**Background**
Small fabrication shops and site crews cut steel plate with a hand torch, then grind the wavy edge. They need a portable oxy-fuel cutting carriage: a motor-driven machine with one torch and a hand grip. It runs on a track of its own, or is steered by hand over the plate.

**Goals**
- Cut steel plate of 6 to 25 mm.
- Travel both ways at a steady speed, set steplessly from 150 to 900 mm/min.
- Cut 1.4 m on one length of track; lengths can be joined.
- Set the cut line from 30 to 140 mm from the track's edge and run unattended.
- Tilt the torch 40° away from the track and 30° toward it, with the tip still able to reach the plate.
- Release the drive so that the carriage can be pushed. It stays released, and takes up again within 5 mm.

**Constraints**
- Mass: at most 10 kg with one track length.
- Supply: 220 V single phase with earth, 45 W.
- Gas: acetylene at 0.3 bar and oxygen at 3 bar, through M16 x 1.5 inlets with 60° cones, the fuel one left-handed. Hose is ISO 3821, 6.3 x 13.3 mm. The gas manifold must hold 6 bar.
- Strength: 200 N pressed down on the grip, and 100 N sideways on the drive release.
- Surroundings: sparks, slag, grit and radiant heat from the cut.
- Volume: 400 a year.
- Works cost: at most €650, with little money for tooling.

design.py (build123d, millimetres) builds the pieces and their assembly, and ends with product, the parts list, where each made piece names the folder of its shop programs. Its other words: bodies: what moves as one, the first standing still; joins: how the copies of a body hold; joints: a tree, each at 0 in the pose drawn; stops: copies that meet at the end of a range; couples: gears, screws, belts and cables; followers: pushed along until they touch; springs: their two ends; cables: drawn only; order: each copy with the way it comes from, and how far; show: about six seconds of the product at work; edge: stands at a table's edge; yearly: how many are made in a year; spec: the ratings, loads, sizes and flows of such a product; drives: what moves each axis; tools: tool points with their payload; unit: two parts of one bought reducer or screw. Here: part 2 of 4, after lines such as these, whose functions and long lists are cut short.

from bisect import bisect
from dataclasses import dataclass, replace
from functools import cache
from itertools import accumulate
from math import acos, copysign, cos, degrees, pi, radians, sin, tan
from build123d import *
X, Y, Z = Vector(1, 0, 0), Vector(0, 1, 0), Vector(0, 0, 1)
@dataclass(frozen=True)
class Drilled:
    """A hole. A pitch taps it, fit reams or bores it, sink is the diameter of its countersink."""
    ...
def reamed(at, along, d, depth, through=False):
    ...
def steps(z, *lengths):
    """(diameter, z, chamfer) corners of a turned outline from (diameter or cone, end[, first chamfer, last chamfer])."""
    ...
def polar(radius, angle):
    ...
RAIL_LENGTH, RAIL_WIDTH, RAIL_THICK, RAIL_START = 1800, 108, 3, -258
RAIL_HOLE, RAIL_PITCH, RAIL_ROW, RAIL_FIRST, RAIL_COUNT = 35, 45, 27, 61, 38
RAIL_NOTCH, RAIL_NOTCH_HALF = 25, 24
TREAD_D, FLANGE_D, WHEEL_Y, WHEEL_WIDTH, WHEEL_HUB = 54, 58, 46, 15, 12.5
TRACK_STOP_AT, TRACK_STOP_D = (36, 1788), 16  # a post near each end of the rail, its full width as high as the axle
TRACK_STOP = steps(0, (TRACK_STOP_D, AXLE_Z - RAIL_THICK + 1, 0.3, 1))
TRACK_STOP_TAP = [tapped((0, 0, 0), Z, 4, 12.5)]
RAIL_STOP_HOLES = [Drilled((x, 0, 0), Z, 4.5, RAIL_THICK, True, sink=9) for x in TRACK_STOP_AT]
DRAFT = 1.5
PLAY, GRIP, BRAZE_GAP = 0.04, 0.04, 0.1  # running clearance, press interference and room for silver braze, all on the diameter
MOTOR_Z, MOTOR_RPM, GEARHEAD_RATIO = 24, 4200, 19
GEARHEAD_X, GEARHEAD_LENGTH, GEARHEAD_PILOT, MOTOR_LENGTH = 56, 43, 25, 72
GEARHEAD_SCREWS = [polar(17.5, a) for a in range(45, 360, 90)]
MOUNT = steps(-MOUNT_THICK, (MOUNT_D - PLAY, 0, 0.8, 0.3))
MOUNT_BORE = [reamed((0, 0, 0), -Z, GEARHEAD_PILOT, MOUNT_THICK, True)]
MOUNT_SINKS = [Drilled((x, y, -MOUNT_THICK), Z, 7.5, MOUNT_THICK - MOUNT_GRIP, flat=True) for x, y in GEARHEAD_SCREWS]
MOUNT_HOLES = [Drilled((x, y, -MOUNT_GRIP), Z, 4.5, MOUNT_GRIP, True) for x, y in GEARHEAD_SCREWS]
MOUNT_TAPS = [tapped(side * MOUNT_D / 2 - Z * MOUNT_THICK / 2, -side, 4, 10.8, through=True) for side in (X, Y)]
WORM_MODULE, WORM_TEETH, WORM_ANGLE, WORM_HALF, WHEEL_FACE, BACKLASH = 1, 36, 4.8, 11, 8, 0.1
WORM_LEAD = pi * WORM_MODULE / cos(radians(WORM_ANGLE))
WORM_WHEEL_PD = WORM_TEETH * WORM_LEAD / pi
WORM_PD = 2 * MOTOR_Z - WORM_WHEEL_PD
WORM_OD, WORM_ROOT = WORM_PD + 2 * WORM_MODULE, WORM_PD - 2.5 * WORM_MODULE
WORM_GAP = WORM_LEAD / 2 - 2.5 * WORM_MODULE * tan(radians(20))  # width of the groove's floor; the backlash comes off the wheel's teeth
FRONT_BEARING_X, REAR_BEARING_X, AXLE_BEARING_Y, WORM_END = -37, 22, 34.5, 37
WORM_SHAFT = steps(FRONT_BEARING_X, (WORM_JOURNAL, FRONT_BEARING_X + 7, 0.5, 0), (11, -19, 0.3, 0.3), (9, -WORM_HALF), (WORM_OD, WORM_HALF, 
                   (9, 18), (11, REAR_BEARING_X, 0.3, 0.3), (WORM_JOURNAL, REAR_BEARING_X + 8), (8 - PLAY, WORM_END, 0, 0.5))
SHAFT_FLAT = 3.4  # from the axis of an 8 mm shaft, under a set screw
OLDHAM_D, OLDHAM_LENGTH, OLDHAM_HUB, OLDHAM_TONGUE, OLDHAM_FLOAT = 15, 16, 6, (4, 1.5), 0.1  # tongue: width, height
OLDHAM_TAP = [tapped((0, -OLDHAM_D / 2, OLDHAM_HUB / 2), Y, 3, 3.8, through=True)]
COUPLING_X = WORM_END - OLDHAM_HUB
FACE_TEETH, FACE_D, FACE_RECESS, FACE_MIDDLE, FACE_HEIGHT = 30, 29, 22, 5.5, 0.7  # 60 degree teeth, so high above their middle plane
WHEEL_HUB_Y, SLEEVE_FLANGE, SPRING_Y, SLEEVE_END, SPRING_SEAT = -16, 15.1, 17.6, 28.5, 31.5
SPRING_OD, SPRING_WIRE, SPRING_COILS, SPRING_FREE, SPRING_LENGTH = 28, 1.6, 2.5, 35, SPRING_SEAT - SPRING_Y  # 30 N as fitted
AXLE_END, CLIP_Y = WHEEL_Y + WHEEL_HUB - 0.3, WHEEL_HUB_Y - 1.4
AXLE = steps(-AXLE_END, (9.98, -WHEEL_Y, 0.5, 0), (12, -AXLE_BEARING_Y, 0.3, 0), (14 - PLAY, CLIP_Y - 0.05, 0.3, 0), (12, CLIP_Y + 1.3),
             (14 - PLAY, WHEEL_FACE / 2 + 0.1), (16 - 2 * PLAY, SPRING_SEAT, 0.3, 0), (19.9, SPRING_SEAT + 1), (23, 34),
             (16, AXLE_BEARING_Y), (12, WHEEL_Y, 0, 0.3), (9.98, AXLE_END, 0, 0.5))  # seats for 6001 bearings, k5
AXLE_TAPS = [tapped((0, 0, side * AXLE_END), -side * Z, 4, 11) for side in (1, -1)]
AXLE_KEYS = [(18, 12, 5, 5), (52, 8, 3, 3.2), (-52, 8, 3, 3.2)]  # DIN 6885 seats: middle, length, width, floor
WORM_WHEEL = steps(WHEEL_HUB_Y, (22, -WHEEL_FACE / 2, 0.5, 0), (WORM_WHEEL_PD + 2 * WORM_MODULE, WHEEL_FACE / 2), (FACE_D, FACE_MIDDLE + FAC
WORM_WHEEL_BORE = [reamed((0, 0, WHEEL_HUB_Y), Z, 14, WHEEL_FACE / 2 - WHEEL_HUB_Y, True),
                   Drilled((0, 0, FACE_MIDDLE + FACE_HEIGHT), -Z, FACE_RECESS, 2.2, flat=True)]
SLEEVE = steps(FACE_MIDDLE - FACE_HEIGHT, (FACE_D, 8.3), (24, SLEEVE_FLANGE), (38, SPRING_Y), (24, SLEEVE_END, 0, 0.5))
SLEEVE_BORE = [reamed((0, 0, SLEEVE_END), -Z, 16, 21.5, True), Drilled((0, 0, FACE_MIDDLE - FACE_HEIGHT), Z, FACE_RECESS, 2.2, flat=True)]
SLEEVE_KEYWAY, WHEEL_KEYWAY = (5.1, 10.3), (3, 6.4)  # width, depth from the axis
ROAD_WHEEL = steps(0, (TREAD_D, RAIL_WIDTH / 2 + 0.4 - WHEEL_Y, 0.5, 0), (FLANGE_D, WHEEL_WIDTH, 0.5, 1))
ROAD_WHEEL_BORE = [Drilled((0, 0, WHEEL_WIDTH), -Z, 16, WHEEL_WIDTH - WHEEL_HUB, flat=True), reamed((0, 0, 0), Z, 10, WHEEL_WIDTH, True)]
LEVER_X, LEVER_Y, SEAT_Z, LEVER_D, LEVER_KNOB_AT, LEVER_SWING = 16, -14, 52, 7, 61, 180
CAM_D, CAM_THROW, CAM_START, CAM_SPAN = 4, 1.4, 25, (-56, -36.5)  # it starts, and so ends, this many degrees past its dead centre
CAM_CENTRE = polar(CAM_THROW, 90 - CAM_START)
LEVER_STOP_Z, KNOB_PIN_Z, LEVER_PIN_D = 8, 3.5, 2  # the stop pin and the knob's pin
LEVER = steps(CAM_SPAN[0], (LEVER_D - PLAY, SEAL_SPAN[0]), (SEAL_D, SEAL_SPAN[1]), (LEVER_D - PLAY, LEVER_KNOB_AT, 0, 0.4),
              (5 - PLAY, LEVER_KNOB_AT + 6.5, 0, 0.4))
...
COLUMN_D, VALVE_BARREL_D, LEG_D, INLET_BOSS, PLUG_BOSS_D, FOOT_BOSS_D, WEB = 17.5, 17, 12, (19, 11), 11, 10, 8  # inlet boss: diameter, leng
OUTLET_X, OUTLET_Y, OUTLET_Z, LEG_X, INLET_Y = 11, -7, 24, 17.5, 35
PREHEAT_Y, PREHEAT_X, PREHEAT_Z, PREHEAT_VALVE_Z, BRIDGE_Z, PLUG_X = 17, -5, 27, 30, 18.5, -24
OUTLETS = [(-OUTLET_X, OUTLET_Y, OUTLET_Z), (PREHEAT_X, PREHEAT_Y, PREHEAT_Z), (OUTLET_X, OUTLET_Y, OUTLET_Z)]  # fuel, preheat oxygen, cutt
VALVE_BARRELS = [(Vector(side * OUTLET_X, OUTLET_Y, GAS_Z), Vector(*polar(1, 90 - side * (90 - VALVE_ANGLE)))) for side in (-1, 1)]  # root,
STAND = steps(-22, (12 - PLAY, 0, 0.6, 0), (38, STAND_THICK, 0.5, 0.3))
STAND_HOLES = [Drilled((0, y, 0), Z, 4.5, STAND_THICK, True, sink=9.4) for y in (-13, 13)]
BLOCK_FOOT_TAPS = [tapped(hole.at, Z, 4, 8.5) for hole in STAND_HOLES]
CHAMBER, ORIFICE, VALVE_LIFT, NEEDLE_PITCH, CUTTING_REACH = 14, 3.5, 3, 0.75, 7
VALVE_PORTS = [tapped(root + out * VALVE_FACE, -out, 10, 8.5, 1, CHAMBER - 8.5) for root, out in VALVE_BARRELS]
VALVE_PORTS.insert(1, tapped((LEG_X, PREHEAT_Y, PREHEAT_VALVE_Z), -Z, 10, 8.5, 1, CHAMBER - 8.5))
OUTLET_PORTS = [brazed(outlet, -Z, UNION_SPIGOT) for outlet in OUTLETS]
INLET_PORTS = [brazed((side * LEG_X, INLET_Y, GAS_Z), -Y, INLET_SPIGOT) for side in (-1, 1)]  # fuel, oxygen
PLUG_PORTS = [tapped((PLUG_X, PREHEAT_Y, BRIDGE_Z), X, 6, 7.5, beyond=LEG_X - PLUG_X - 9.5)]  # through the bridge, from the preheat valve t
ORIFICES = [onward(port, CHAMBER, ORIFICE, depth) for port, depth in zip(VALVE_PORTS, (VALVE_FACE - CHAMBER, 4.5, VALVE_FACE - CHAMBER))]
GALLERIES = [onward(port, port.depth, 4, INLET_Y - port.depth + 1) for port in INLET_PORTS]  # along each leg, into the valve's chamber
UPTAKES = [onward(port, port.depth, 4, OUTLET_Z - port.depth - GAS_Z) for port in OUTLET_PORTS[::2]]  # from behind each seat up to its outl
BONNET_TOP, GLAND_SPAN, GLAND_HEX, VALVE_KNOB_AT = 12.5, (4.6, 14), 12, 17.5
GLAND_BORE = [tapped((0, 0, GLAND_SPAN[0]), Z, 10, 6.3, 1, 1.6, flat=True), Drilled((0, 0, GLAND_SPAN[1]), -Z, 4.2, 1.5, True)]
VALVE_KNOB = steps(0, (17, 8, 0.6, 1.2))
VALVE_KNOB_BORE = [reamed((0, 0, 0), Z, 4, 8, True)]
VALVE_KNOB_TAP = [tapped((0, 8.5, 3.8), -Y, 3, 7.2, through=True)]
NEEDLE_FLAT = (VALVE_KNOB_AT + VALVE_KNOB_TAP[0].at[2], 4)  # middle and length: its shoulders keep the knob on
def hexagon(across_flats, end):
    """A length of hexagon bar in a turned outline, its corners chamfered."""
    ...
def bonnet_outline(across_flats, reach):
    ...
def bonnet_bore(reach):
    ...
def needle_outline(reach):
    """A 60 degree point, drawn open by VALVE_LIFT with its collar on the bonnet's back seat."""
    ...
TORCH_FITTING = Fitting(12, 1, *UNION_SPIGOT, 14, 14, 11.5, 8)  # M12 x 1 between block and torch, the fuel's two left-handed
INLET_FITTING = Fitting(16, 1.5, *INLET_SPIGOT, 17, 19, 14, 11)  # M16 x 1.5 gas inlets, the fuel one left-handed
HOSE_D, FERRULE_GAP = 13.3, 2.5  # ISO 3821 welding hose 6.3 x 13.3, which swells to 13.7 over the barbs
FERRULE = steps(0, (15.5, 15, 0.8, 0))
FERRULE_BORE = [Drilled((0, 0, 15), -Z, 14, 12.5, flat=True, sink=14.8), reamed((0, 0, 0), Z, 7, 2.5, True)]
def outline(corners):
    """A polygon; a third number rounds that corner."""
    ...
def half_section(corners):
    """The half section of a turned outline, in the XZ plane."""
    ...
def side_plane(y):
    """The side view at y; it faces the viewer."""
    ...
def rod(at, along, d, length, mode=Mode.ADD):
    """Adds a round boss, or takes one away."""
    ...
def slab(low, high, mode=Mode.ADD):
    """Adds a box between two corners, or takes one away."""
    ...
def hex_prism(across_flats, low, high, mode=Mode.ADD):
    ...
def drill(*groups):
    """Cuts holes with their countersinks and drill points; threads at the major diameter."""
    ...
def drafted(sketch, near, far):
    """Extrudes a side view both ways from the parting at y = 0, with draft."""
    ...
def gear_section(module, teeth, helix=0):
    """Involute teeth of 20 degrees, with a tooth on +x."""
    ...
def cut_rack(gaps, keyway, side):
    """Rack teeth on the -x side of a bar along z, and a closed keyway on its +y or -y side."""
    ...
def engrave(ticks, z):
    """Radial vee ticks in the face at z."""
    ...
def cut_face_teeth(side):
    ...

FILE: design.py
def cut_flat(y, middle, length):
    """A flat across a shaft along z, on the side of y."""
    with Locations((0, y + (2 if y > 0 else -2), middle)):
        Box(10, 4, length, mode=Mode.SUBTRACT)


def turned(corners, *holes, flats=None):
    """A piece from round or hexagon bar."""
    with BuildPart() as piece:
        revolve(half_section(corners), Axis.Z)
        if flats:
            hex_prism(flats - 0.002, corners[0][1], corners[-1][1], Mode.INTERSECT)
        drill(*holes)
    return piece.part


# ---- Rail and body
def rail_outline():
    half, notch, tab = RAIL_WIDTH / 2, RAIL_NOTCH_HALF, RAIL_NOTCH_HALF - 0.2
    near = [(RAIL_NOTCH, -notch, 2), (0, -notch, 2), (0, -half, 2), (RAIL_LENGTH, -half, 2), (RAIL_LENGTH, -tab, 2), (RAIL_LENGTH + RAIL_NOTCH - 0.5, -tab, 3)]
    with BuildSketch() as sketch:
        add(outline(near + [(x, -y, r) for x, y, r in reversed(near)]))
        for y, stagger in ((-RAIL_ROW, 0), (RAIL_ROW, 0.5)):
            with Locations([(RAIL_FIRST + (n + stagger) * RAIL_PITCH, y) for n in range(RAIL_COUNT)]):
                Circle(RAIL_HOLE / 2, mode=Mode.SUBTRACT)
    return sketch.sketch


def make_rail():
    with BuildPart() as rail:
        extrude(rail_outline(), RAIL_THICK)
        drill(RAIL_STOP_HOLES)
    return rail.part


def make_track_stop():
    return turned(TRACK_STOP, TRACK_STOP_TAP)


def case_skin(stock=0):
    with BuildPart() as case:
        drafted(outline(CASE_OUTLINE), stock - CASE_NEAR, CASE_FAR)
        fillet(case.faces().sort_by(Axis.Y)[-1].edges(), 1.8)
        with BuildSketch(side_plane(CASE_FAR - 1)):
            Circle(19)
        extrude(amount=CASE_FAR - 1 - HUB_END - stock, taper=10)
        rod((CAP_X - stock, 0, MOTOR_Z), X, 46, 6)
        rod((CASE_REAR - 9, 0, MOTOR_Z), X, BARREL_D, 9 + stock)
        rod((POST_X, 0, CASE_TOP - 4), Z, BOSS_D, POST_TOP - CASE_TOP + 4 + stock)
        rod((VALVE_X, 0, CASE_TOP - 4), Z, 22, VALVE_POST_TOP - CASE_TOP + 4 + stock)
        with Locations((VALVE_X, 0, CASE_TOP + 1)):
            Cone(14.5, 10.5, 6)
        rod(CASE_STAND_TAP[0].at, -X, 11, 6)
    return case.part


def case_rooms(reach=0):
    """The three hollows, open at the cover's face; reach carries them on outward."""
    with BuildPart() as rooms:
        for room in CASE_ROOMS:
            extrude(side_plane(CASE_FLOOR) * outline(room), CASE_FLOOR - CASE_NEAR + reach)
        fillet(rooms.edges().group_by(Axis.Y)[-1], 2.5)
    return rooms.part


def make_gear_case():
    with BuildPart() as case:
        add(case_skin())
        split(bisect_by=Plane.YZ.offset(CASE_REAR), keep=Keep.BOTTOM)
        add(case_rooms(), mode=Mode.SUBTRACT)
        rod((0, CASE_NEAR, 0), Y, RELIEF_D, RELIEF_END - CASE_NEAR, Mode.SUBTRACT)
        drill(CASE_AXLE_SEAT, CASE_SIDE_HOLES, CASE_WORM_SEATS, CASE_CAP_TAPS, CASE_MOTOR_SEATS, *CASE_MOUNT_HOLES, CASE_TIE_TAPS,
              CASE_POST_HOLES, SEAT_PAD, CASE_LEVER_HOLES, CASE_STAND_TAP)
    return case.part


def gasket_outline():
    with BuildSketch() as sketch:
        add(outline(COVER_OUTLINE))
        for room in CASE_ROOMS:
            add(outline(room), mode=Mode.SUBTRACT)
        with Locations(COVER_SCREWS):
            Circle(2.25, mode=Mode.SUBTRACT)
        with Locations(COVER_DOWELS):
            Circle(1.6, mode=Mode.SUBTRACT)
    return sketch.sketch


def make_gasket():
    with BuildPart() as gasket:
        extrude(side_plane(CASE_NEAR) * gasket_outline(), GASKET)
    return gasket.part


def make_case_cover():
    with BuildPart() as cover:
        extrude(side_plane(COVER_IN) * outline(COVER_OUTLINE), COVER_THICK)
        rod((0, COVER_OUT, 0), -Y, COVER_HUB_D, HUB_END + COVER_OUT)
        drill(COVER_AXLE_SEAT, COVER_HOLES, COVER_DOWEL_HOLES, COVER_TAPS)
    return cover.part


def shield_outline():
    with BuildSketch() as sketch:
        add(outline(SHIELD_OUTLINE))
        Circle(SHIELD_CUT_R, mode=Mode.SUBTRACT)
        fillet([v for v in sketch.vertices() if abs(Vector(v).length - SHIELD_CUT_R) < 0.01 and abs(v.Y) > 1], 1.5)
        with Locations(SHIELD_SCREWS):
            Circle(2.25, mode=Mode.SUBTRACT)
        with Locations(RADIUS_BAR):
            Circle(7, mode=Mode.SUBTRACT)
    return sketch.sketch


def make_heat_shield():
    with BuildPart() as shield:
        extrude(side_plane(COVER_OUT - SHIELD_GAP) * shield_outline(), SHIELD_THICK)
    return shield.part


def make_bearing_cap():
    return turned(CAP, CAP_RECESS, CAP_HOLES)


def rib_section(y, z, rise=0):
    """The rib round a tie bolt; it widens toward the parting."""
    side, half = 1 if y > 0 else -1, 5.8 + rise
    return outline([(y - 14 * side, z - half - 1), (y + 6 * side, z - half, 5.5), (y + 6 * side, z + half, 5.5), (y - 14 * side, z + half + 1)])


def barrel_section():
    with BuildSketch() as sketch:
        Circle(BARREL_D / 2)
        add([rib_section(y, z) for y, z in TIE_BOLTS])
        fillet([v for v in sketch.vertices() if abs(Vector(v).length - BARREL_D / 2) < 0.01 and abs(v.Y) > 1], 1.5)
    return sketch.sketch


def housing_skin(stock=0):
    with BuildPart() as housing:
        front = SPIGOT + stock if stock else 0
        extrude(Plane.YZ.offset(-front) * barrel_section(), front + BARREL_LENGTH + stock)
        for y, z in TIE_BOLTS:
            lug = rib_section(y, z, LUG_RISE)
            extrude(Plane.YZ.offset(-front) * lug, front + LUG_LENGTH, dir=X)
            loft([Plane.YZ.offset(LUG_LENGTH) * lug, Plane.YZ.offset(LUG_LENGTH + LUG_RISE) * Pos(-y / 20, 0) * rib_section(y, z, -0.2)], ruled=True)
        boss = half_section(steps(-stock, (18, 9), ((18, 36), 30)))
        revolve(CASTOR_BOSS.location * boss, Axis(CASTOR_BOSS.origin, CASTOR_BOSS.z_dir))
        rod(CASTOR_BOSS.from_local_coords((0, 0, 30)), CASTOR_BOSS.z_dir, 36, 8)
        rod(CASTOR_TAP[0].at, CASTOR_TAP[0].along, 11, 12)
    return housing.part


def make_motor_housing():
    with BuildPart() as housing:
        add(housing_skin())
        rod((0, 0, 0), -X, SPIGOT_D - SPIGOT_PLAY, SPIGOT)
        chamfer(housing.faces().sort_by(Axis.X)[0].edges(), 0.4)
        rod((-SPIGOT, 0, 0), X, BARREL_BORE, BARREL_LENGTH + SPIGOT, Mode.SUBTRACT)
        drill(BARREL_RECESS, BARREL_TIE_HOLES, CASTOR_BORE, CASTOR_TAP, BARREL_RIVET_HOLES, BARREL_SCREW_FACE, BARREL_TAP)
    return housing.part


def make_rating_plate():
    with BuildPart() as plate:
        with BuildSketch(Plane.XZ.rotated((-PLATE_ARC / 2, 0, 0))):
            with Locations((0, BARREL_D / 2)):
                Rectangle(PLATE_LENGTH, PLATE_THICK, align=Align.MIN)
        revolve(axis=Axis.X, revolution_arc=PLATE_ARC)
        for x in PLATE_RIVETS:
            rod((x, 0, BARREL_D / 2 - 1), Z, 2.2, 2, Mode.SUBTRACT)
    return plate.part


def grip_block():
    """The wider part behind the flange, under the dial."""
    with BuildPart() as block:
        drafted(outline([(-10, -20), (BLOCK_END, -20, 8), (BLOCK_END, BLOCK_TOP, 8), (-10, BLOCK_TOP)]), BLOCK_HALF, BLOCK_HALF)
        fillet([e for face in block.faces().filter_by(Axis.Y) for e in face.edges() if e.center().X > 0], 7)
        split(bisect_by=Plane.YZ.offset(1))
    return block.part


def grip_flange(front):
    with BuildPart() as flange:
        drafted(outline([(-10, -40), (GRIP_FLANGE + 1.5, -40), (GRIP_FLANGE + 1.5, 40), (-10, 40)]), 40, 40)
        extrude(Plane.YZ.offset(-front) * barrel_section(), 20, mode=Mode.INTERSECT)
    return flange.part


def grip_section(back, front, half, full):
    """A rounded outline between two points of the side view; both halves lean in from the parting by the draft."""
    back, front = (Vector(x, 0, z) for x, z in (back, front))
    middle, across, edges = (back + front) / 2, (back - front) / 2, []
    lean = across.normalized() * min(half * tan(radians(DRAFT)), across.length / 2)
    turns = [pi * k / 400 for k in range(401)]
    rises = [sin(t) ** (2 / full) if 0 < k < 400 else 0 for k, t in enumerate(turns)]
    for side in (-half * Y, half * Y):
        fine = [middle + (across - lean * rise) * copysign(abs(cos(t)) ** (2 / full), cos(t)) + side * rise for t, rise in zip(turns, rises)]
        run = [0, *accumulate((b - a).length for a, b in zip(fine, fine[1:]))]
        spots = [(bisect(run, run[-1] * k / 12) - 1, run[-1] * k / 12) for k in range(1, 12)]
        points = [back, *(fine[i] + (fine[i + 1] - fine[i]) * ((s - run[i]) / (run[i + 1] - run[i])) for i, s in spots), front]
        ways = [(side * sign - lean).normalized() * (run[-1] / 12) for sign in (1, -1)]
        edges.append(Edge.make_spline(points, ways, parameters=list(range(13)), scale=False))
    return Face(Wire(edges))


@cache
def grip_body():
    """Neck and handle: the neck is nearly square, and runs round the shoulder into an oval handle with a round end."""
    with BuildPart() as body:
        loft([grip_section(*row) for row in GRIP_ROWS])
    return body.part


def grip_skin(stock=0):
    with BuildPart() as grip:
        add(grip_body())
        add(grip_block())
        add(grip_flange(SPIGOT + stock if stock else 0))
        rod((DIAL_X, 0, GRIP_TOP - 3), Z, 29, DIAL_PAD - GRIP_TOP + 3 + stock)
    return grip.part


def grip_room(reach=0, stock=0):
    """The hollow of the grip, open at the flange and at the far side; reach carries it on outward, stock raises its bosses."""
    inner = GRIP_HALF - GRIP_WALL
    with BuildPart() as room:
        extrude(side_plane(GRIP_HALF + reach) * outline(GRIP_ROOM), GRIP_HALF + reach + inner)
        fillet(room.edges().group_by(Axis.Y)[0], 2)
        slab((0, inner - 2, -20), (WINDOW_X + 5, GRIP_HALF + reach, 20), Mode.SUBTRACT)
        extrude(side_plane(GRIP_HALF + reach) * outline(GRIP_WINDOW), GRIP_WALL + 2 + reach)
        with BuildSketch(Plane.YZ.offset(DIAL_X)):
            RectangleRounded(2 * (BLOCK_HALF - GRIP_WALL), 2 * (GRIP_TOP - GRIP_WALL), 7)
        extrude(amount=-DIAL_X - SPIGOT - reach)
        with BuildSketch(side_plane(BOARD_Y + stock)):
            with Locations([*PILLARS, EARTH]):
                Circle(3.7)
        extrude(amount=inner + BOARD_Y + stock, mode=Mode.SUBTRACT)
    return room.part


def make_grip():
    with BuildPart() as grip:
        add(grip_skin())
        rod((0, 0, 0), -X, SPIGOT_D - SPIGOT_PLAY, SPIGOT)
        chamfer(grip.faces().sort_by(Axis.X)[0].edges(), 0.4)
        add(grip_room(), mode=Mode.SUBTRACT)
        extrude(side_plane(LID_Y) * outline(LID_STEP), 10, dir=Y, mode=Mode.SUBTRACT)
        for y in (BOLT_SEAT_Y, -BOLT_SEAT_Y - 20):
            slab((GRIP_FLANGE, y, -30), (GRIP_FLANGE + 2, y + 20, 30), Mode.SUBTRACT)
        for width, z in TOGGLE_SLOTS:
            with BuildSketch(Plane((TOGGLE_X, TOGGLE_Y + 10, z))):
                SlotCenterToCenter(20, width, rotation=90)
            extrude(amount=-5, mode=Mode.SUBTRACT)
        with BuildSketch(Plane(INLET_AT, x_dir=Y, z_dir=-INLET_WAY)):
            Rectangle(2 * GRIP_HALF + 4, INLET_FACE[0])
        extrude(amount=2, mode=Mode.SUBTRACT)
        drill(GRIP_SIDE_TAPS, GRIP_TIE_HOLES, GRIP_DIAL_HOLE, GRIP_SCREW_FACE, GRIP_TOP_TAP, GRIP_SOCKET_HOLE, GRIP_SOCKET_TAPS)
    return grip.part


def lid_outline():
    with BuildSketch() as sketch:
        add(outline(LID_STEP))
        offset(amount=-LID_GAP)
    return sketch.sketch


def cover_skin():
    """The far cheek of the neck, flush with the grip all round."""
    with BuildPart() as cover:
        extrude(side_plane(LID_Y) * lid_outline(), 10, dir=Y)
        add(grip_body(), mode=Mode.INTERSECT)
    return cover.part


def make_grip_cover():
    with BuildPart() as cover:
        add(cover_skin())
        drill(LID_SEATS, LID_HOLES)
    return cover.part


def switch_plate_outline():
    """It shuts the slot by which the switch slides in."""
    half, end = TOGGLE_SLOTS[0][0] / 2 - 0.3, LID_Y - TOGGLE_Y - 0.3
    with BuildSketch() as sketch:
        add(outline([(-half, -half, half - 0.1), (half, -half, half - 0.1), (half, end, 1), (-half, end, 1)]))
        Circle(3.1, mode=Mode.SUBTRACT)
    return sketch.sketch


def make_switch_plate():
    with BuildPart() as plate:
        extrude(switch_plate_outline(), SWITCH_PLATE)
    return plate.part


def make_board():
    with BuildPart() as board:
        with BuildSketch():
            RectangleRounded(BOARD_LENGTH, BOARD_WIDTH, 1, align=Align.MIN)
            with Locations([(x, -z) for x, z in BOARD_HOLES]):
                Circle(BOARD_HOLE / 2, mode=Mode.SUBTRACT)
        extrude(amount=BOARD_THICK)
    return board.part


def make_dial_plate():
    with BuildPart() as dial:
        revolve(half_section(DIAL), Axis.Z)
        drill(DIAL_BORE)
        engrave(DIAL_TICKS, DIAL[-1][1])
    return dial.part


def make_speed_knob():
    with BuildPart() as knob:
        revolve(half_section(SPEED_KNOB), Axis.Z)
        drill(SPEED_KNOB_BORE, SPEED_KNOB_TAP)
        engrave(SPEED_POINTER, SPEED_KNOB[-1][1])
    return knob.part


# ---- Drive, clutch and castor
def make_worm_shaft():
    rise = (WORM_OD + 0.4 - WORM_ROOT) / 2
    mouth = WORM_GAP / 2 + rise * tan(radians(20))
    with BuildPart() as groove:
        with BuildLine():
            Helix(WORM_LEAD, WORM_LEAD, WORM_PD / 2)
        with BuildSketch(Plane.XZ):
            with Locations((WORM_ROOT / 2, 0)):
                Polygon((0, WORM_GAP / 2), (0, -WORM_GAP / 2), (rise, -mouth), (rise, mouth), align=None)
        sweep(is_frenet=True)
    with BuildPart() as shaft:
        revolve(half_section(WORM_SHAFT), Axis.Z)
        for turn in range(-4, 4):
            with Locations((0, 0, turn * WORM_LEAD)):
                add(groove.part, mode=Mode.SUBTRACT)
        cut_flat(-SHAFT_FLAT, COUPLING_X + OLDHAM_HUB / 2, OLDHAM_HUB)
    return shaft.part


def make_motor_flange():
    return turned(MOUNT, MOUNT_BORE, MOUNT_SINKS, MOUNT_HOLES, MOUNT_TAPS)


def make_worm_wheel():
    twist = degrees(WHEEL_FACE * tan(radians(WORM_ANGLE)) / WORM_WHEEL_PD)
    teeth = gear_section(WORM_MODULE, WORM_TEETH, WORM_ANGLE)
    with BuildPart() as wheel:
        loft([Pos(0, 0, side * WHEEL_FACE / 2) * Rot(0, 0, side * twist) * teeth for side in (-1, 1)], ruled=True)
        revolve(half_section(WORM_WHEEL[:2]), Axis.Z)
        rod((0, 0, WHEEL_FACE / 2), Z, FACE_D, FACE_MIDDLE + FACE_HEIGHT - WHEEL_FACE / 2)
        drill(WORM_WHEEL_BORE)
        cut_face_teeth(1)
    return wheel.part


def make_axle():
    with BuildPart() as axle:
        revolve(half_section(AXLE), Axis.Z)
        drill(AXLE_TAPS)
        for middle, length, width, floor in AXLE_KEYS:
            with BuildSketch(Plane((floor, 0, middle), x_dir=Z, z_dir=X)):
                SlotOverall(length, width)
            extrude(amount=width, mode=Mode.SUBTRACT)
    return axle.part


def cut_keyway(width, depth):
    slab((0, -width / 2, 0), (depth, width / 2, 30), Mode.SUBTRACT)


def make_clutch_sleeve():
    with BuildPart() as sleeve:
        revolve(half_section(SLEEVE), Axis.Z)
        drill(SLEEVE_BORE)
        cut_face_teeth(-1)
        cut_keyway(*SLEEVE_KEYWAY)
    return sleeve.part


def make_clutch_spring():
    return ring(SPRING_OD - 2 * SPRING_WIRE, SPRING_OD, SPRING_LENGTH)


def make_clutch_lever():
    with BuildPart() as lever:
        revolve(half_section(LEVER), Axis.Z)
        split(bisect_by=Plane.XY.offset(CAM_SPAN[1]))
        rod((*CAM_CENTRE, CAM_SPAN[0]), Z, CAM_D, CAM_SPAN[1] - CAM_SPAN[0])
        chamfer(lever.faces().sort_by(Axis.Z)[0].edges(), 0.4)
        drill(LEVER_HOLES)
    return lever.part


def make_lever_knob():
    with BuildPart() as knob:
        revolve(half_section(LEVER_KNOB), Axis.Z)
        for x in (PADDLE_THICK / 2, -PADDLE_THICK / 2 - PADDLE_WIDTH):
            slab((x, -PADDLE_WIDTH, PADDLE_ROOT), (x + PADDLE_WIDTH, PADDLE_WIDTH, 30), Mode.SUBTRACT)
        drill(LEVER_KNOB_BORE, LEVER_KNOB_PIN)
    return knob.part


def make_lever_seat():
    with BuildPart() as seat:
        revolve(half_section(SEAT), Axis.Z)
        slab((-SEAT_BOSS, -LEVER_PIN_D / 2, LEVER_STOP_Z - SEAT_WINDOW / 2), (SEAT_BOSS, SEAT_BOSS, LEVER_STOP_Z + SEAT_WINDOW / 2), Mode.SUBTRACT)
        drill(SEAT_HOLES, SEAT_BORE)
    return seat.part


def make_road_wheel():
    with BuildPart() as wheel:
        revolve(half_section(ROAD_WHEEL), Axis.Z)
        drill(ROAD_WHEEL_BORE)
        cut_keyway(*WHEEL_KEYWAY)
    return wheel.part


def fork_throat():
    return outline([(FORK_THROAT, -FORK_GAP / 2, 3.1), (32, -FORK_GAP / 2, 3.1), (32, FORK_GAP / 2, 3.1), (FORK_THROAT, FORK_GAP / 2, 3.1)])

def make_castor_fork():
    with BuildPart() as fork:
        extrude(Plane.XZ * outline(FORK_OUTLINE), FORK_HALF, both=True)
        slab((-20, -FORK_GAP / 2, -30), (30, FORK_GAP / 2, FORK_CROWN), Mode.SUBTRACT)
        extrude(fork_throat(), FORK_CROWN, mode=Mode.SUBTRACT)
        drill(FORK_STEM_HOLE, FORK_PIN_HOLE, FORK_STEM_PIN)
    return fork.part


def make_castor_stem():
    with BuildPart() as stem:
        revolve(half_section(STEM), Axis.Z)
        for x in (STEM_FLAT, -STEM_FLAT - 3):
            slab((x, -5, LOCK_Z - STEM_GROOVE / 2), (x + 3, 5, LOCK_Z + STEM_GROOVE / 2), Mode.SUBTRACT)
        drill(STEM_PIN_HOLE)
    return stem.part


def make_castor_roller():
    return turned(ROLLER, ROLLER_BORE)


# ---- Cross feed, lift and bevel
def holder_skin(stock=0):
    with BuildPart() as holder:
        with BuildSketch(Plane.XZ):
            Circle(HOLDER_D / 2)
        extrude(amount=HOLDER_HALF, both=True)
        chamfer(holder.faces().filter_by(Axis.Y).edges(), 0.6)
        with BuildSketch(side_plane(HOLDER_HALF)):
            RectangleRounded(HOLDER_EAR, 2 * EAR_HALF, 1, align=(Align.MIN, Align.CENTER))
        extrude(amount=HOLDER_HALF)
        rod((-PINION_OFFSET, 0, -HOLDER_FOOT - stock), Z, BOSS_D, HOLDER_FOOT + BOSS_TOP + 2 * stock)
    return holder.part


def make_bar_holder():
    with BuildPart() as holder:
        add(holder_skin())
        slab((0, -HOLDER_HALF, -SLIT / 2), (HOLDER_EAR, HOLDER_HALF, SLIT / 2), Mode.SUBTRACT)
        drill(HOLDER_BORE, HOLDER_CAVITY, HOLDER_EAR_HOLES, HOLDER_TAPS, HOLDER_DOG, HOLDER_BUSH_TAP, HOLDER_DOWEL)
    return holder.part


def make_cross_bar():
    with BuildPart() as bar:
        revolve(half_section(CROSS_BAR), Axis.Z)
        cut_rack(CROSS_BAR_GAPS, CROSS_BAR_KEYWAY, -1)
        drill(CROSS_BAR_PIN, CROSS_BAR_TAP)
    return bar.part


def make_bar_weight():
    return turned(BAR_WEIGHT, BAR_WEIGHT_BORE, BAR_WEIGHT_HOLES)


def make_feed_pinion():
    with BuildPart() as pinion:
        extrude(gear_section(FEED_MODULE, FEED_TEETH), PINION_HALF, both=True)
        revolve(half_section(PINION[2:]), Axis.Z)
        cut_flat(SHAFT_FLAT, *PINION_FLAT)
    return pinion.part


def make_pinion_bush():
    return turned(BUSH, BUSH_BORE)


def wing_relief():
    """What the cutter takes away on one side of the wings, round the hub."""
    with BuildSketch() as sketch:
        add(outline([(-26, WING_THICK / 2, 5), (26, WING_THICK / 2, 5), (26, 26, 5), (-26, 26, 5)]))
        Circle(8.2, mode=Mode.SUBTRACT)
        fillet(sketch.vertices().sort_by_distance((0, 0, 0))[:2], 4.2)
    return sketch.sketch


def make_wing_handle():
    with BuildPart() as handle:
        revolve(half_section(WING_HANDLE), Axis.Z)
        for side, y in ((0, WING_THICK / 2), (180, -WING_THICK / 2 - 20)):
            extrude(Rot(0, 0, side) * wing_relief(), WING_ROOT, mode=Mode.SUBTRACT)
            slab((-20, y, WING_ROOT), (20, y + 20, 30), Mode.SUBTRACT)
        drill(KNOB_BORE, KNOB_TAP)
    return handle.part


def lift_skin(stock=0):
    with BuildPart() as housing:
        rod((0, 0, LIFT_BOTTOM), Z, LIFT_D, LIFT_TOP - LIFT_BOTTOM + stock)
        rod((-PINION_OFFSET, -BOSS_TOP - stock, 0), Y, BOSS_D - 1, BOSS_TOP + stock + 11)
        rod((0, 0, 0), Y, BOSS_D, SOCKET_END + stock)
        with BuildSketch(Plane.XZ):
            with Locations((LIFT_EAR[0] / 2, LIFT_EAR[1])):
                SlotCenterToCenter(-LIFT_EAR[0], 11)
        extrude(amount=EAR_HALF, both=True)
    return housing.part


def make_lift_housing():
    with BuildPart() as housing:
        add(lift_skin())
        with BuildSketch(Plane.XZ):
            with Locations((LIFT_SLIT[0] - 20, LIFT_SLIT[1])):
                SlotCenterToCenter(40, LIFT_SLIT[2])
        extrude(amount=SLIT / 2, both=True, mode=Mode.SUBTRACT)
        slab((-LIFT_D, -LIFT_D, CROSS_SLIT_Z - SLIT / 2), (CROSS_SLIT_END, LIFT_D, CROSS_SLIT_Z + SLIT / 2), Mode.SUBTRACT)
        drill(LIFT_BORE, LIFT_CAVITY, LIFT_SOCKET, LIFT_EAR_HOLES, LIFT_DOG, LIFT_BUSH_TAP, LIFT_PIN)
    return housing.part


def make_lift_rack():
    with BuildPart() as rack:
        revolve(half_section(LIFT_RACK), Axis.Z)
        cut_rack(LIFT_RACK_GAPS, LIFT_RACK_KEYWAY, 1)
        drill(LIFT_RACK_PIN)
    return rack.part


def make_lift_knob():
    radius, width, depth = KNOB_RING
    with BuildPart() as knob:
        revolve(half_section(LIFT_KNOB), Axis.Z)
        with PolarLocations(FLUTE_CIRCLE, KNOB_FLUTES):
            Cylinder(FLUTE_D / 2, 40, mode=Mode.SUBTRACT)
        with BuildSketch(Plane.XY.offset(LIFT_KNOB[-1][1])):
            Circle(radius + width / 2)
            Circle(radius - width / 2, mode=Mode.SUBTRACT)
        extrude(amount=-depth, mode=Mode.SUBTRACT)
        drill(KNOB_BORE, KNOB_TAP)
    return knob.part


def stop_slot():
    """The torch's stop pin runs in it, to both sides of plumb."""
    with BuildSketch() as sketch:
        with BuildLine(mode=Mode.PRIVATE) as path:
            CenterArc((0, 0), STOP_R, STOP_ARC[0], STOP_ARC[1] - STOP_ARC[0])
        SlotArc(path.wire(), STOP_SLOT[0])
    return sketch.sketch


def make_pivot_body():
    with BuildPart() as body:
        revolve(half_section(PIVOT_BODY), Axis.Z)
        extrude(Plane.XY.offset(PIVOT_FACE) * stop_slot(), -STOP_SLOT[1], mode=Mode.SUBTRACT)
        drill(PIVOT_BORE, PIVOT_SOCKET, PIVOT_PIN)
        with BuildSketch(Plane((0, PIVOT_D / 2, PIVOT_FACE))):
            Polygon((0, -TICK_DEPTH), (TICK_DEPTH, 0), (-TICK_DEPTH, 0), align=None)
        extrude(amount=-INDEX_LENGTH, mode=Mode.SUBTRACT)
    return body.part


def make_pivot_stud():
    return turned(PIVOT_STUD)


def make_bevel_collar():
    with BuildPart() as collar:
        revolve(half_section(COLLAR), Axis.Z)
        drill(COLLAR_BORE)
        for angle, length, side in COLLAR_TICKS:
            with BuildSketch(Plane((*polar(COLLAR_D / 2 - TICK_DEPTH, angle), COLLAR_THICK), x_dir=(*polar(1, side), 0), z_dir=Z)):
                Polygon((0, 0), (1, -1), (1, 1), align=None)
            extrude(amount=-length, mode=Mode.SUBTRACT)
    return collar.part


def clamp_skin(stock=0):
    with BuildPart() as clamp:
        rod((0, 0, -CLAMP_HALF), Z, CLAMP_D, 2 * CLAMP_HALF + stock)
        rod((0, 0, 0), -X, CLAMP_BOSS_D + 1.4, stock - CLAMP_FACE)
        with BuildSketch(Plane.XZ):
            with Locations((CLAMP_EAR / 2, 0)):
                SlotCenterToCenter(CLAMP_EAR, 14)
        extrude(amount=EAR_HALF, both=True)
    return clamp.part


def make_torch_clamp():
    with BuildPart() as clamp:
        add(clamp_skin())
        with BuildSketch(Plane.YZ.offset(CLAMP_FACE)):
            Circle(CLAMP_HALF + 1)
            Circle(COLLAR_SEAT_D / 2, mode=Mode.SUBTRACT)
        extrude(amount=COLLAR_THICK + 0.2, mode=Mode.SUBTRACT)
        chamfer(clamp.faces().sort_by(Axis.X)[0].edges(), 0.4)
        slab((0, -SLIT / 2, -CLAMP_HALF), (CLAMP_EAR + 8, SLIT / 2, CLAMP_HALF), Mode.SUBTRACT)
        drill(CLAMP_BORE, CLAMP_FACE_HOLES, CLAMP_EAR_HOLES)
    return clamp.part


# ---- Torch and gas parts
def make_torch_body():
    return turned(TORCH_BODY, TORCH_PORTS, BODY_SOCKETS, TORCH_PASSAGES)


def make_torch_barrel():
    return turned(TORCH_BARREL, [Drilled((0, 0, TORCH_SPAN[0]), Z, TORCH_BORE, TORCH_SPAN[1] - TORCH_SPAN[0], True)])


def make_torch_tube():
    return ring(TUBE_D - 2 * TUBE_WALL, TUBE_D, TUBE_LENGTH)


def make_torch_head():
    with BuildPart() as head:
        revolve(half_section(TORCH_HEAD), Axis.Z)
        revolve(half_section(TORCH_SEAT), Axis.Z, mode=Mode.SUBTRACT)
        drill(HEAD_SOCKETS, HEAD_PASSAGES)
    return head.part


def nut_outline(across_flats, span, marked=False):
    """A groove round its corners marks a left-hand nut."""
    d, end, edge, _ = hexagon(across_flats, span[1])
    middle = sum(span) / 2
    if marked:
        return steps(span[0], (d, middle - 0.75, edge, 0), (across_flats + 0.6, middle + 0.75), (d, end, 0, edge))
    return steps(span[0], (d, end, edge, edge))


def make_tip_nut():
    return turned(nut_outline(TIP_NUT_HEX, TIP_NUT_SPAN), TIP_NUT_BORE, flats=TIP_NUT_HEX)


def make_valve_stand():
    return turned(STAND, STAND_HOLES)


def twin_columns(first, second, waist):
    """Two round columns and the narrower web between them, in plan."""
    first, second = Vector(first), Vector(second)
    with BuildSketch() as plan:
        with Locations(first, second):
            Circle(COLUMN_D / 2)
        with Locations((first + second) / 2):
            Rectangle((second - first).length, waist)
        fillet([v for v in plan.vertices() if abs(abs(v.Y - first.Y) - waist / 2) < 0.01], 3)
    return plan.sketch


def block_skin(stock=0):
    with BuildPart() as block:
        extrude(Pos(0, 0, -stock) * twin_columns(OUTLETS[0][:2], OUTLETS[2][:2], WEB), OUTLET_Z + 2 * stock)
        extrude(Pos(0, 0, GAS_Z - 3) * twin_columns(OUTLETS[1][:2], (LEG_X, PREHEAT_Y), PLUG_BOSS_D - 1), PREHEAT_Z - GAS_Z + 3 + stock)
        rod((LEG_X, PREHEAT_Y, PREHEAT_Z), Z, VALVE_BARREL_D - 1, PREHEAT_VALVE_Z - PREHEAT_Z + stock)
        with BuildSketch(Plane.XY.offset(-stock)):
            SlotCenterToCenter(2 * STAND_HOLES[1].at[1], FOOT_BOSS_D, rotation=90)
        extrude(amount=GAS_Z + 3 + stock)
        with BuildSketch(Plane.XY.offset(GAS_Z - WEB / 2)):
            with Locations((0, (OUTLET_Y + PREHEAT_Y) / 2)):
                Rectangle(2 * LEG_X - 4, PREHEAT_Y - OUTLET_Y)
        extrude(amount=WEB - 2)
        with BuildSketch(Plane.YZ.offset(PLUG_X)):
            with Locations((PREHEAT_Y, BRIDGE_Z)):
                Circle(PLUG_BOSS_D / 2)
                Rectangle(PLUG_BOSS_D, BRIDGE_Z - GAS_Z, align=(Align.CENTER, Align.MAX))
        extrude(amount=PREHEAT_X - PLUG_X)
        for root, out in VALVE_BARRELS:
            barrel = Plane(root, x_dir=Z.cross(out), z_dir=out).location
            revolve(barrel * half_section(steps(0, ((VALVE_BARREL_D - 3, VALVE_BARREL_D), 8), (VALVE_BARREL_D, VALVE_FACE + stock))), Axis(root, out))
        for port in INLET_PORTS:
            (boss_d, boss_length), leg = INLET_BOSS, Plane(port.at, x_dir=X, z_dir=port.along).location
            corners = steps(-stock, (boss_d, boss_length), ((boss_d, LEG_D), boss_length + 6), (LEG_D, INLET_Y + 2))
            revolve(leg * half_section(corners), Axis(port.at, port.along))
    return block.part


def make_valve_block():
    with BuildPart() as block:
        add(block_skin())
        drill(BLOCK_FOOT_TAPS, VALVE_PORTS, OUTLET_PORTS, INLET_PORTS, PLUG_PORTS, ORIFICES, GALLERIES, UPTAKES)
    return block.part


def make_valve_bonnet():
    return turned(bonnet_outline(14, 0), bonnet_bore(0), flats=14)


def make_cutting_bonnet():
    return turned(bonnet_outline(17, CUTTING_REACH), bonnet_bore(CUTTING_REACH), flats=17)


def make_valve_needle(reach=0):
    with BuildPart() as needle:
        revolve(half_section(needle_outline(reach)), Axis.Z)
        cut_flat(KNOB_FLAT, reach + NEEDLE_FLAT[0], NEEDLE_FLAT[1])
    return needle.part


def make_cutting_needle():
    return make_valve_needle(CUTTING_REACH)


def make_gland_nut():
    return turned(nut_outline(GLAND_HEX, GLAND_SPAN), GLAND_BORE, flats=GLAND_HEX)


def make_valve_knob():
    return turned(VALVE_KNOB, VALVE_KNOB_BORE, VALVE_KNOB_TAP)


def make_hose_union(size=TORCH_FITTING):
    return turned(size.union, size.union_bore, flats=size.flats)


def make_hose_tail(size=TORCH_FITTING):
    return turned(size.tail, size.tail_bore)


def make_union_nut(size=TORCH_FITTING, marked=False):
    return turned(nut_outline(size.nut_flats, size.nut_span, marked), size.nut_bore, flats=size.nut_flats)


def make_fuel_hose_union():
    return make_hose_union()


def make_fuel_hose_nut():
    return make_union_nut(marked=True)


def make_oxygen_union():
    return make_hose_union(INLET_FITTING)


def make_fuel_union():
    return make_hose_union(INLET_FITTING)


def make_inlet_tail():
    return make_hose_tail(INLET_FITTING)


def make_oxygen_nut():
    return make_union_nut(INLET_FITTING)


def make_fuel_nut():
    return make_union_nut(INLET_FITTING, marked=True)


def make_ferrule():
    return turned(FERRULE, FERRULE_BORE)


# ---- Bought parts
def ring(bore, outside, height, z=0):
    with BuildPart() as part:
        with BuildSketch(Plane.XY.offset(z)):
            Circle(outside / 2)
            Circle(bore / 2, mode=Mode.SUBTRACT)
        extrude(amount=height)
    return part.part


def socket_screw(corners, key, depth):
    with BuildPart() as screw:
        revolve(half_section(corners), Axis.Z)
        hex_prism(key, corners[-1][1] - depth, corners[-1][1], Mode.SUBTRACT)
    return screw.part


def cap_screw(d, length):
    return socket_screw(steps(-length, (d, 0, 0.12 * d, 0), (1.5 * d + 1, d, 0, 0.1 * d)), d - 1, 0.55 * d)


def sunk_screw(length):
    return socket_screw(steps(-length, (4, -2.48, 0.4, 0), ((4, 8.96), 0)), 2.5, 1.8)


def button_screw(d, length):
    return socket_screw(steps(-length, (d, 0, 0.12 * d, 0), (1.9 * d, 0.1 * d), ((1.9 * d, 1.5 * d), 0.35 * d), ((1.5 * d, 0.85 * d), 0.55 * d)),
                        (d + 1) / 2, 0.33 * d)


def set_screw(d, length):
    return socket_screw(steps(-length, (d, 0, 0.12 * d, 0)), d / 2, 0.4 * length)


def dog_screw():
    return socket_screw(steps(-8, (3.5, -5.5, 0.2, 0), (5, 0, 0.4, 0)), 2.5, 2)


def pan_screw(d, length):
    head, high = {3: (5.6, 2.4), 4: (8, 3.1)}[d]
    with BuildPart() as screw:
        revolve(half_section(steps(-length, (d, 0, 0.12 * d, 0), (head, high))), Axis.Z)
        fillet(screw.faces().sort_by(Axis.Z)[-1].edges(), 0.55 * high)
        with BuildSketch(Plane.XY.offset(high)):
            Rectangle(d, 0.2 * d)
            Rectangle(0.2 * d, d)
        extrude(amount=-0.6 * high, mode=Mode.SUBTRACT)
    return screw.part


def hex_bolt():
    return turned(steps(-10, (5, 0, 0.6, 0), hexagon(8, 3.5)), flats=8)


def wings(d):
    """The hub and wings of a DIN 315 nut or DIN 316 screw."""
    revolve(half_section(steps(0, ((2 * d, 1.6 * d), 1.3 * d))), Axis.Z)
    for side in (-1, 1):
        wing = [(0.7 * d * side, 0.4 * d), (2.5 * d * side, 1.6 * d, 0.6 * d), (2.5 * d * side, 2.6 * d, 0.6 * d),
                (1.3 * d * side, 2.6 * d, 0.6 * d), (0.7 * d * side, 1.3 * d)]
        extrude(Plane.XZ * outline(wing), 0.2 * d, both=True)


def wing_screw(length):
    with BuildPart() as screw:
        revolve(half_section(steps(-length, (5, 0, 0.6, 0))), Axis.Z)
        wings(5)
    return screw.part


def wing_nut():
    with BuildPart() as nut:
        wings(6)
        rod((0, 0, 0), Z, 6, 8, Mode.SUBTRACT)
    return nut.part


def thin_nut(d, across_flats, height):
    return turned(steps(0, hexagon(across_flats, height)), [Drilled((0, 0, 0), Z, d, height, True)], flats=across_flats)


def dowel(d, length):
    return turned(steps(0, (d, length, 0.1 * d, 0.1 * d)))


def parallel_key(middle, length, width, floor):
    with BuildPart() as key:
        with BuildSketch(Plane((floor, 0, 0), x_dir=Z, z_dir=X)):
            SlotOverall(length, width)
        extrude(amount=width)
    return key.part


def e_clip():
    with BuildPart() as clip:
        add(ring(12, 23, 1.3))
        slab((0, -5.1, 0), (12, 5.1, 1.3), Mode.SUBTRACT)
    return clip.part


def coupling_hub():
    width, height = OLDHAM_TONGUE
    with BuildPart() as hub:
        revolve(half_section(steps(0, (OLDHAM_D, OLDHAM_HUB + height, 0.3, 0.3))), Axis.Z)
        for y in (width / 2, -width / 2 - OLDHAM_D):
            slab((-OLDHAM_D, y, OLDHAM_HUB), (OLDHAM_D, y + OLDHAM_D, OLDHAM_HUB + height), Mode.SUBTRACT)
        drill([reamed((0, 0, 0), Z, 8, OLDHAM_HUB + height, True)], OLDHAM_TAP)
    return hub.part


def coupling_disc():
    (width, height), half = OLDHAM_TONGUE, OLDHAM_LENGTH / 2 - OLDHAM_HUB - OLDHAM_FLOAT
    with BuildPart() as disc:
        Cylinder(OLDHAM_D / 2, 2 * half)
        slab((-OLDHAM_D, -width / 2, -half), (OLDHAM_D, width / 2, height - half), Mode.SUBTRACT)
        slab((-width / 2, -OLDHAM_D, half - height), (width / 2, OLDHAM_D, half), Mode.SUBTRACT)
    return disc.part


def nozzle():
    return turned(TIP, TIP_BORE, OXYGEN_JETS, FLAME_PORTS)


GEARHEAD_TAPS = [Drilled((x, y, 0), Z, 4, 8, flat=True, pitch=0.7) for x, y in GEARHEAD_SCREWS]
MOTOR_END = GEARHEAD_LENGTH + MOTOR_LENGTH
MOTOR_TABS = [(0, y, MOTOR_END + 5) for y in (-12, 12)]


def gearhead():
    with BuildPart() as case:
        revolve(half_section(steps(-2, (GEARHEAD_PILOT - PLAY / 2, 0, 0.3, 0), (42, GEARHEAD_LENGTH, 0.5, 0))), Axis.Z)
        revolve(half_section(steps(-2, (8.05, 12), (34, GEARHEAD_LENGTH))), Axis.Z, mode=Mode.SUBTRACT)
        drill(GEARHEAD_TAPS)
    return case.part


def gearhead_output():
    with BuildPart() as shaft:
        revolve(half_section(steps(-15, (8 - PLAY, 12.1, 0.5, 0), (33, GEARHEAD_LENGTH - 0.1))), Axis.Z)
        rod((0, 0, GEARHEAD_LENGTH), -Z, 7, 10, Mode.SUBTRACT)
        slab((SHAFT_FLAT, -4, -15), (5, 4, -4), Mode.SUBTRACT)
    return shaft.part


def motor_stator():
    with BuildPart() as motor:
        revolve(half_section(steps(GEARHEAD_LENGTH, (50, MOTOR_END, 1, 2), (16, MOTOR_END + 3, 0, 1))), Axis.Z)
        revolve(half_section(steps(GEARHEAD_LENGTH, (6.05, GEARHEAD_LENGTH + 6), (33, MOTOR_END - 6), (6.05, MOTOR_END + 1))), Axis.Z, mode=Mode.SUBTRACT)
        for x, y, z in MOTOR_TABS:
            slab((x - 2, y - 0.4, MOTOR_END), (x + 2, y + 0.4, z))
    return motor.part


def motor_armature():
    return turned(steps(GEARHEAD_LENGTH - 9, (6, GEARHEAD_LENGTH + 6.1), (32, MOTOR_END - 20, 3, 3), (15, MOTOR_END - 6.1), (6, MOTOR_END)))


POT_TABS = [(-12.5, y, -7) for y in (-5, 0, 5)]
TOGGLE_TABS = [(x, y, -14) for x in (-4.7, 0, 4.7) for y in (-2.4, 2.4)]
SOCKET_TABS = [(*polar(3.5, a), -12) for a in (180, 300, 60)]


def potentiometer():
    with BuildPart() as pot:
        revolve(half_section(steps(-9, (16.5, 0, 1, 0), (7, 9.5))), Axis.Z)
        revolve(half_section(steps(-6, (12, -3), (6.05, 9.5))), Axis.Z, mode=Mode.SUBTRACT)
        for x, y, z in POT_TABS:
            slab((x, y - 1, z - 0.3), (-6.2, y + 1, z + 0.3))
    return pot.part


def potentiometer_shaft():
    with BuildPart() as shaft:
        revolve(half_section(steps(-5.95, (11.8, -3.05), (6, 16.5, 0, 0.4))), Axis.Z)
        cut_flat(KNOB_FLAT, 13.5, 6)
    return shaft.part


def toggle_switch():
    with BuildPart() as switch:
        slab((-6.5, -6.2, -10), (6.5, 6.2, 0))
        rod((0, 0, 0), Z, 6, 9)
        revolve(half_section(steps(7.5, ((2.8, 4.6), 9))), Axis.Z, mode=Mode.SUBTRACT)
        with Locations((0, 0, 7)):
            Sphere(2.2, mode=Mode.SUBTRACT)
        for x, y, z in TOGGLE_TABS:
            slab((x - 0.4, y - 1, z), (x + 0.4, y + 1, -10))
    return switch.part


def toggle_lever():
    with BuildPart() as lever:
        Sphere(2.15)
        revolve(half_section(steps(0, ((2.2, 3.4), 20), (3.4, 22, 0, 0.8))), Axis.Z)
    return lever.part


def power_socket():
    length, width, thick = INLET_FLANGE
    with BuildPart() as inlet:
        revolve(half_section(steps(-8, (16, 0, 0.6, 0), (15, 8))), Axis.Z)
        with BuildSketch():
            SlotOverall(length, width)
            with Locations([(side * INLET_SCREW, 0) for side in (-1, 1)]):
                Circle(1.6, mode=Mode.SUBTRACT)
        extrude(amount=thick)
        rod((0, 0, 8), -Z, 12.5, 7, Mode.SUBTRACT)
        for tab in SOCKET_TABS:
            rod(tab, Z, 2, 4)
    return inlet.part


def power_plug():
    with BuildPart() as plug:
        revolve(half_section(steps(2.5, (19, 12, 0.5, 0.5), (16, 14), (18, 24, 0.5, 0.5), (15, 26), (17, 32, 0.5, 0.5), ((13, 9), 41))), Axis.Z)
        add(ring(12.4, 15, 5.5, 2.5), mode=Mode.SUBTRACT)
    return plug.part


def board_pillar():
    with BuildPart() as pillar:
        hex_prism(5.5, 0, PILLAR)
        rod((0, 0, 0), -Z, 3, 7)
        rod((0, 0, PILLAR), -Z, 3, 9, Mode.SUBTRACT)
    return pillar.part


def wire_connector(poles, pitch):
    half = (poles - 1) * pitch / 2 + 2.5
    with BuildPart() as connector:
        slab((-2.9, -half, 0), (2.9, half, 7))
        slab((-2, 0.6 - half, 7), (2, half - 0.6, 9.8))
        slab((2, -1, 7), (2.8, 1, 9.8))
    return connector.part


def earth_lug():
    with BuildPart() as lug:
        add(ring(3.2, 6.5, 0.8))
        slab((-1.5, -9, 0), (1.5, -2.5, 0.8))
    return lug.part


# ---- Places
def frame(at, along, x_dir=None):
    """A place whose z points along a direction."""
    return Plane(at, x_dir=x_dir, z_dir=along).location


def over(hole, height=0, x_dir=None):
    """A place at a hole's mouth, or above it, whose z points out of the hole."""
    return frame(Vector(hole.at) - hole.along * height, -hole.along, x_dir)


def point(place, x=0, y=0, z=0):
    return (place * Pos(x, y, z)).position


def way(place):
    return point(place, z=1) - place.position


REARWARD, UPWARD = way(BODY * frame((0, 0, 0), X)), way(BODY)
ON_AXLE = BODY * frame((0, 0, 0), -Y, X)
ON_WORM = BODY * frame((0, 0, MOTOR_Z), X, -Z)
ON_MOTOR = ON_WORM * Pos(0, 0, GEARHEAD_X)
ON_COUPLING = ON_WORM * Pos(0, 0, COUPLING_X + OLDHAM_LENGTH / 2)
ON_HUBS = [ON_COUPLING * frame((0, 0, side * OLDHAM_LENGTH / 2), -side * Z, across) for side, across in ((-1, X), (1, -Y))]
AXLE_SIDES = [BODY * frame((0, 0, 0), side * Y, X) for side in (-1, 1)]
ON_SEAT = BODY * Pos(LEVER_X, LEVER_Y, SEAT_Z)
ON_LEVER_KNOB = ON_SEAT * Pos(0, 0, LEVER_KNOB_AT)
ON_LOCK = CASTOR * frame((STEM_FLAT + 20, 0, LOCK_Z), X, Y)
ON_GRIP = BARREL * Pos(BARREL_LENGTH, 0, 0)
ON_BOARD = ON_GRIP * frame((BOARD_X, BOARD_Y, BOARD_Z + BOARD_WIDTH), Y, X)
ON_CONNECTORS = [ON_BOARD * Pos(x, y, BOARD_THICK) for x, y, *_ in CONNECTORS.values()]
ON_POT = ON_GRIP * Pos(DIAL_X, 0, GRIP_TOP - GRIP_WALL)
ON_SPEED_KNOB = ON_POT * Pos(0, 0, 10)
ON_TOGGLE = ON_GRIP * frame((TOGGLE_X, TOGGLE_Y, GRIP_BOTTOM + GRIP_WALL), -Z, X)
ON_TOGGLE_LEVER = ON_TOGGLE * Pos(0, 0, 7) * Rot(0, TOGGLE_THROW, 0)
ON_SOCKET = ON_GRIP * over(GRIP_SOCKET_HOLE[0], x_dir=Y)
ON_EARTH = ON_GRIP * over(GRIP_SIDE_TAPS[2], x_dir=X)
ON_LID_SCREW = ON_GRIP * over(LID_HOLES[2])
ON_HOLDER = BODY * Pos(BAR_X, 0, BAR_Z)
ON_LIFT = Pos(point(ON_HOLDER, y=TORCH_Y))
ON_WEIGHT = ON_HOLDER * frame((0, BAR_FAR - BAR_WEIGHT_LAP, 0), Y, X)
ON_PINIONS = [ON_HOLDER * Pos(-PINION_OFFSET, 0, 0), ON_LIFT * frame((-PINION_OFFSET, 0, 0), -Y, X)]
ON_KNOBS = [place * Pos(0, 0, KNOB_AT) for place in ON_PINIONS]
ON_PIVOT = ON_LIFT * frame((0, 0, -PIVOT_DROP), X, Z)
ON_CLAMP = ON_LIFT * Pos(TORCH_OFFSET, 0, -PIVOT_DROP)
ON_TORCH = ON_CLAMP * Pos(0, 0, -TORCH_DROP)

ON_STAND = BODY * Pos(VALVE_X, 0, VALVE_POST_TOP) * Rot(0, 0, BLOCK_SWING)
ON_BLOCK = ON_STAND * Pos(0, 0, STAND_THICK)
ON_VALVES = [ON_BLOCK * over(port, x_dir=across) for port, across in zip(VALVE_PORTS, (Z, Y, Z))]  # fuel, preheat oxygen, cutting oxygen
ON_NEEDLES = [place * Rot(0, 0, turn) for place, turn in zip(ON_VALVES, (90, -90, 90))]
REACHES = (0, 0, CUTTING_REACH)
ON_GLANDS = [place * Pos(0, 0, reach) for place, reach in zip(ON_VALVES, REACHES)]
ON_VALVE_KNOBS = [place * Pos(0, 0, reach + VALVE_KNOB_AT) for place, reach in zip(ON_NEEDLES, REACHES)]
ON_UNIONS = [ON_BLOCK * over(port, x_dir=Y) for port in OUTLET_PORTS]
ON_UNIONS += [ON_TORCH * over(port, x_dir=(*polar(1, angle), 0)) for port, angle in zip(TORCH_PORTS, UNION_ANGLES)]
ON_INLETS = [ON_BLOCK * over(port, x_dir=Z) for port in INLET_PORTS]  # fuel, oxygen
ON_FERRULES = [place * Pos(0, 0, TORCH_FITTING.lip + FERRULE_GAP) for place in ON_UNIONS]
ON_FERRULES += [place * Pos(0, 0, INLET_FITTING.lip + FERRULE_GAP) for place in ON_INLETS]
ON_HUB_SCREWS = [place * frame((0, -SHAFT_FLAT - 4, OLDHAM_HUB / 2), -Y) for place in ON_HUBS]
ON_SET_SCREWS = [place * frame((0, SHAFT_FLAT + 5, KNOB_TAP[0].at[2]), Y) for place in ON_KNOBS]
ON_KNOB_SCREWS = [place * frame((0, KNOB_FLAT + 6, tap[0].at[2]), Y)
                  for place, tap in zip([*ON_VALVE_KNOBS, ON_SPEED_KNOB], [VALVE_KNOB_TAP] * 3 + [SPEED_KNOB_TAP])]
FUEL_ENDS, OXYGEN_ENDS = [ON_UNIONS[n] for n in (0, 3)], [ON_UNIONS[n] for n in (1, 2, 4, 5)]


def copies(part, places):
    return [place * part for place in places]


if __name__ == "__main__":
    worm_bearings = [ON_WORM * Pos(0, 0, x) for x in (FRONT_BEARING_X, REAR_BEARING_X)]
    axle_bearings = [side * Pos(0, 0, AXLE_BEARING_Y) for side in AXLE_SIDES]
    assembly = Compound(children=[
        Pos(RAIL_START, 0, 0) * make_rail(),  # Rail-1
        *copies(make_track_stop(), [Pos(RAIL_START + x, 0, RAIL_THICK) for x in TRACK_STOP_AT]),  # Track stop
        *copies(sunk_screw(14), [Pos(RAIL_START, 0, 0) * over(hole, -0.02) for hole in RAIL_STOP_HOLES]),  # Track stop screw
        BODY * make_gear_case(),  # Gear case-1
        BODY * make_gasket(),  # Gasket-1
        BODY * make_case_cover(),  # Case cover-1
        *copies(sunk_screw(14), [BODY * over(hole, -0.02) for hole in COVER_HOLES]),  # Cover screw
        *copies(dowel(3, 10), [BODY * over(hole, -4.7) for hole in CASE_SIDE_HOLES[-2:]] + [BODY * over(CASE_POST_HOLES[1], -6)]),  # Dowel
        BODY * make_heat_shield(),  # Heat shield-1
        *copies(ring(4.3, 9, SHIELD_GAP), [BODY * over(hole) for hole in COVER_TAPS[:2]]),  # Shield washer
        *copies(ring(4.1, 7.6, LOCK_WASHER), [BODY * over(hole, SHIELD_GAP + SHIELD_THICK) for hole in COVER_TAPS[:2]]),  # Shield lock washer
        *copies(pan_screw(4, 8), [BODY * over(hole, SHIELD_GAP + SHIELD_THICK + LOCK_WASHER) for hole in COVER_TAPS[:2]]),  # Shield screw
        BODY * over(COVER_TAPS[2]) * ring(6.4, 12, 1.6),  # Radius bar washer-1
        BODY * over(COVER_TAPS[2], 1.6) * button_screw(6, 6),  # Radius bar screw-1
        ON_MOTOR * gearhead(),  # Gearhead-1
        ON_MOTOR * gearhead_output(),  # Gearhead output-1
        ON_MOTOR * motor_stator(),  # Motor-1
        ON_MOTOR * motor_armature(),  # Armature-1
        ON_MOTOR * make_motor_flange(),  # Motor flange-1
        *copies(cap_screw(4, 10), [ON_MOTOR * over(hole) for hole in MOUNT_HOLES]),  # Gearhead screw
        *copies(cap_screw(4, 16), [BODY * over(holes[1]) for holes in CASE_MOUNT_HOLES]),  # Flange screw
        ON_WORM * make_worm_shaft(),  # Worm shaft-1
        *copies(ring(8, 12.5, 7), worm_bearings),  # Worm bearing inner
        *copies(ring(13.1, 22, 7), worm_bearings),  # Worm bearing outer
        *copies(coupling_hub(), ON_HUBS),  # Coupling hub
        *copies(set_screw(3, 4), ON_HUB_SCREWS),  # Hub screw
        ON_COUPLING * coupling_disc(),  # Coupling disc-1
        ON_WORM * Pos(0, 0, CAP_X) * make_bearing_cap(),  # Bearing cap-1
        *copies(button_screw(5, 12), [ON_WORM * Pos(0, 0, CAP_X) * over(hole) for hole in CAP_HOLES]),  # Cap screw
        ON_AXLE * make_axle(),  # Axle-1
        ON_AXLE * make_worm_wheel(),  # Worm wheel-1
        ON_AXLE * Pos(0, 0, CLIP_Y) * e_clip(),  # Axle clip-1
        ON_AXLE * Pos(0, 0, AXLE_KEYS[0][0]) * parallel_key(*AXLE_KEYS[0]),  # Clutch key-1
        ON_AXLE * make_clutch_sleeve(),  # Clutch sleeve-1
        ON_AXLE * Pos(0, 0, SPRING_Y) * make_clutch_spring(),  # Clutch spring-1
        ON_AXLE * ring(20, 28, 1, SPRING_SEAT),  # Spring washer-1
        *copies(ring(12, 17.1, 8), axle_bearings),  # Axle bearing inner
        *copies(ring(17.7, 28, 8), axle_bearings),  # Axle bearing outer
        *copies(ring(11, 20, 1.5), [place * Pos(0, 0, 8.5) for place in axle_bearings]),  # Felt ring
        *copies(parallel_key(*AXLE_KEYS[1]), [ON_AXLE * Pos(0, 0, key[0]) for key in AXLE_KEYS[1:]]),  # Wheel key
        *copies(make_road_wheel(), [side * Pos(0, 0, WHEEL_Y) for side in AXLE_SIDES]),  # Road wheel
        *copies(ring(4.3, 14, 1.2), [side * Pos(0, 0, WHEEL_Y + WHEEL_HUB) for side in AXLE_SIDES]),  # Wheel washer
        *copies(button_screw(4, 10), [side * Pos(0, 0, WHEEL_Y + WHEEL_HUB + 1.2) for side in AXLE_SIDES]),  # Wheel screw
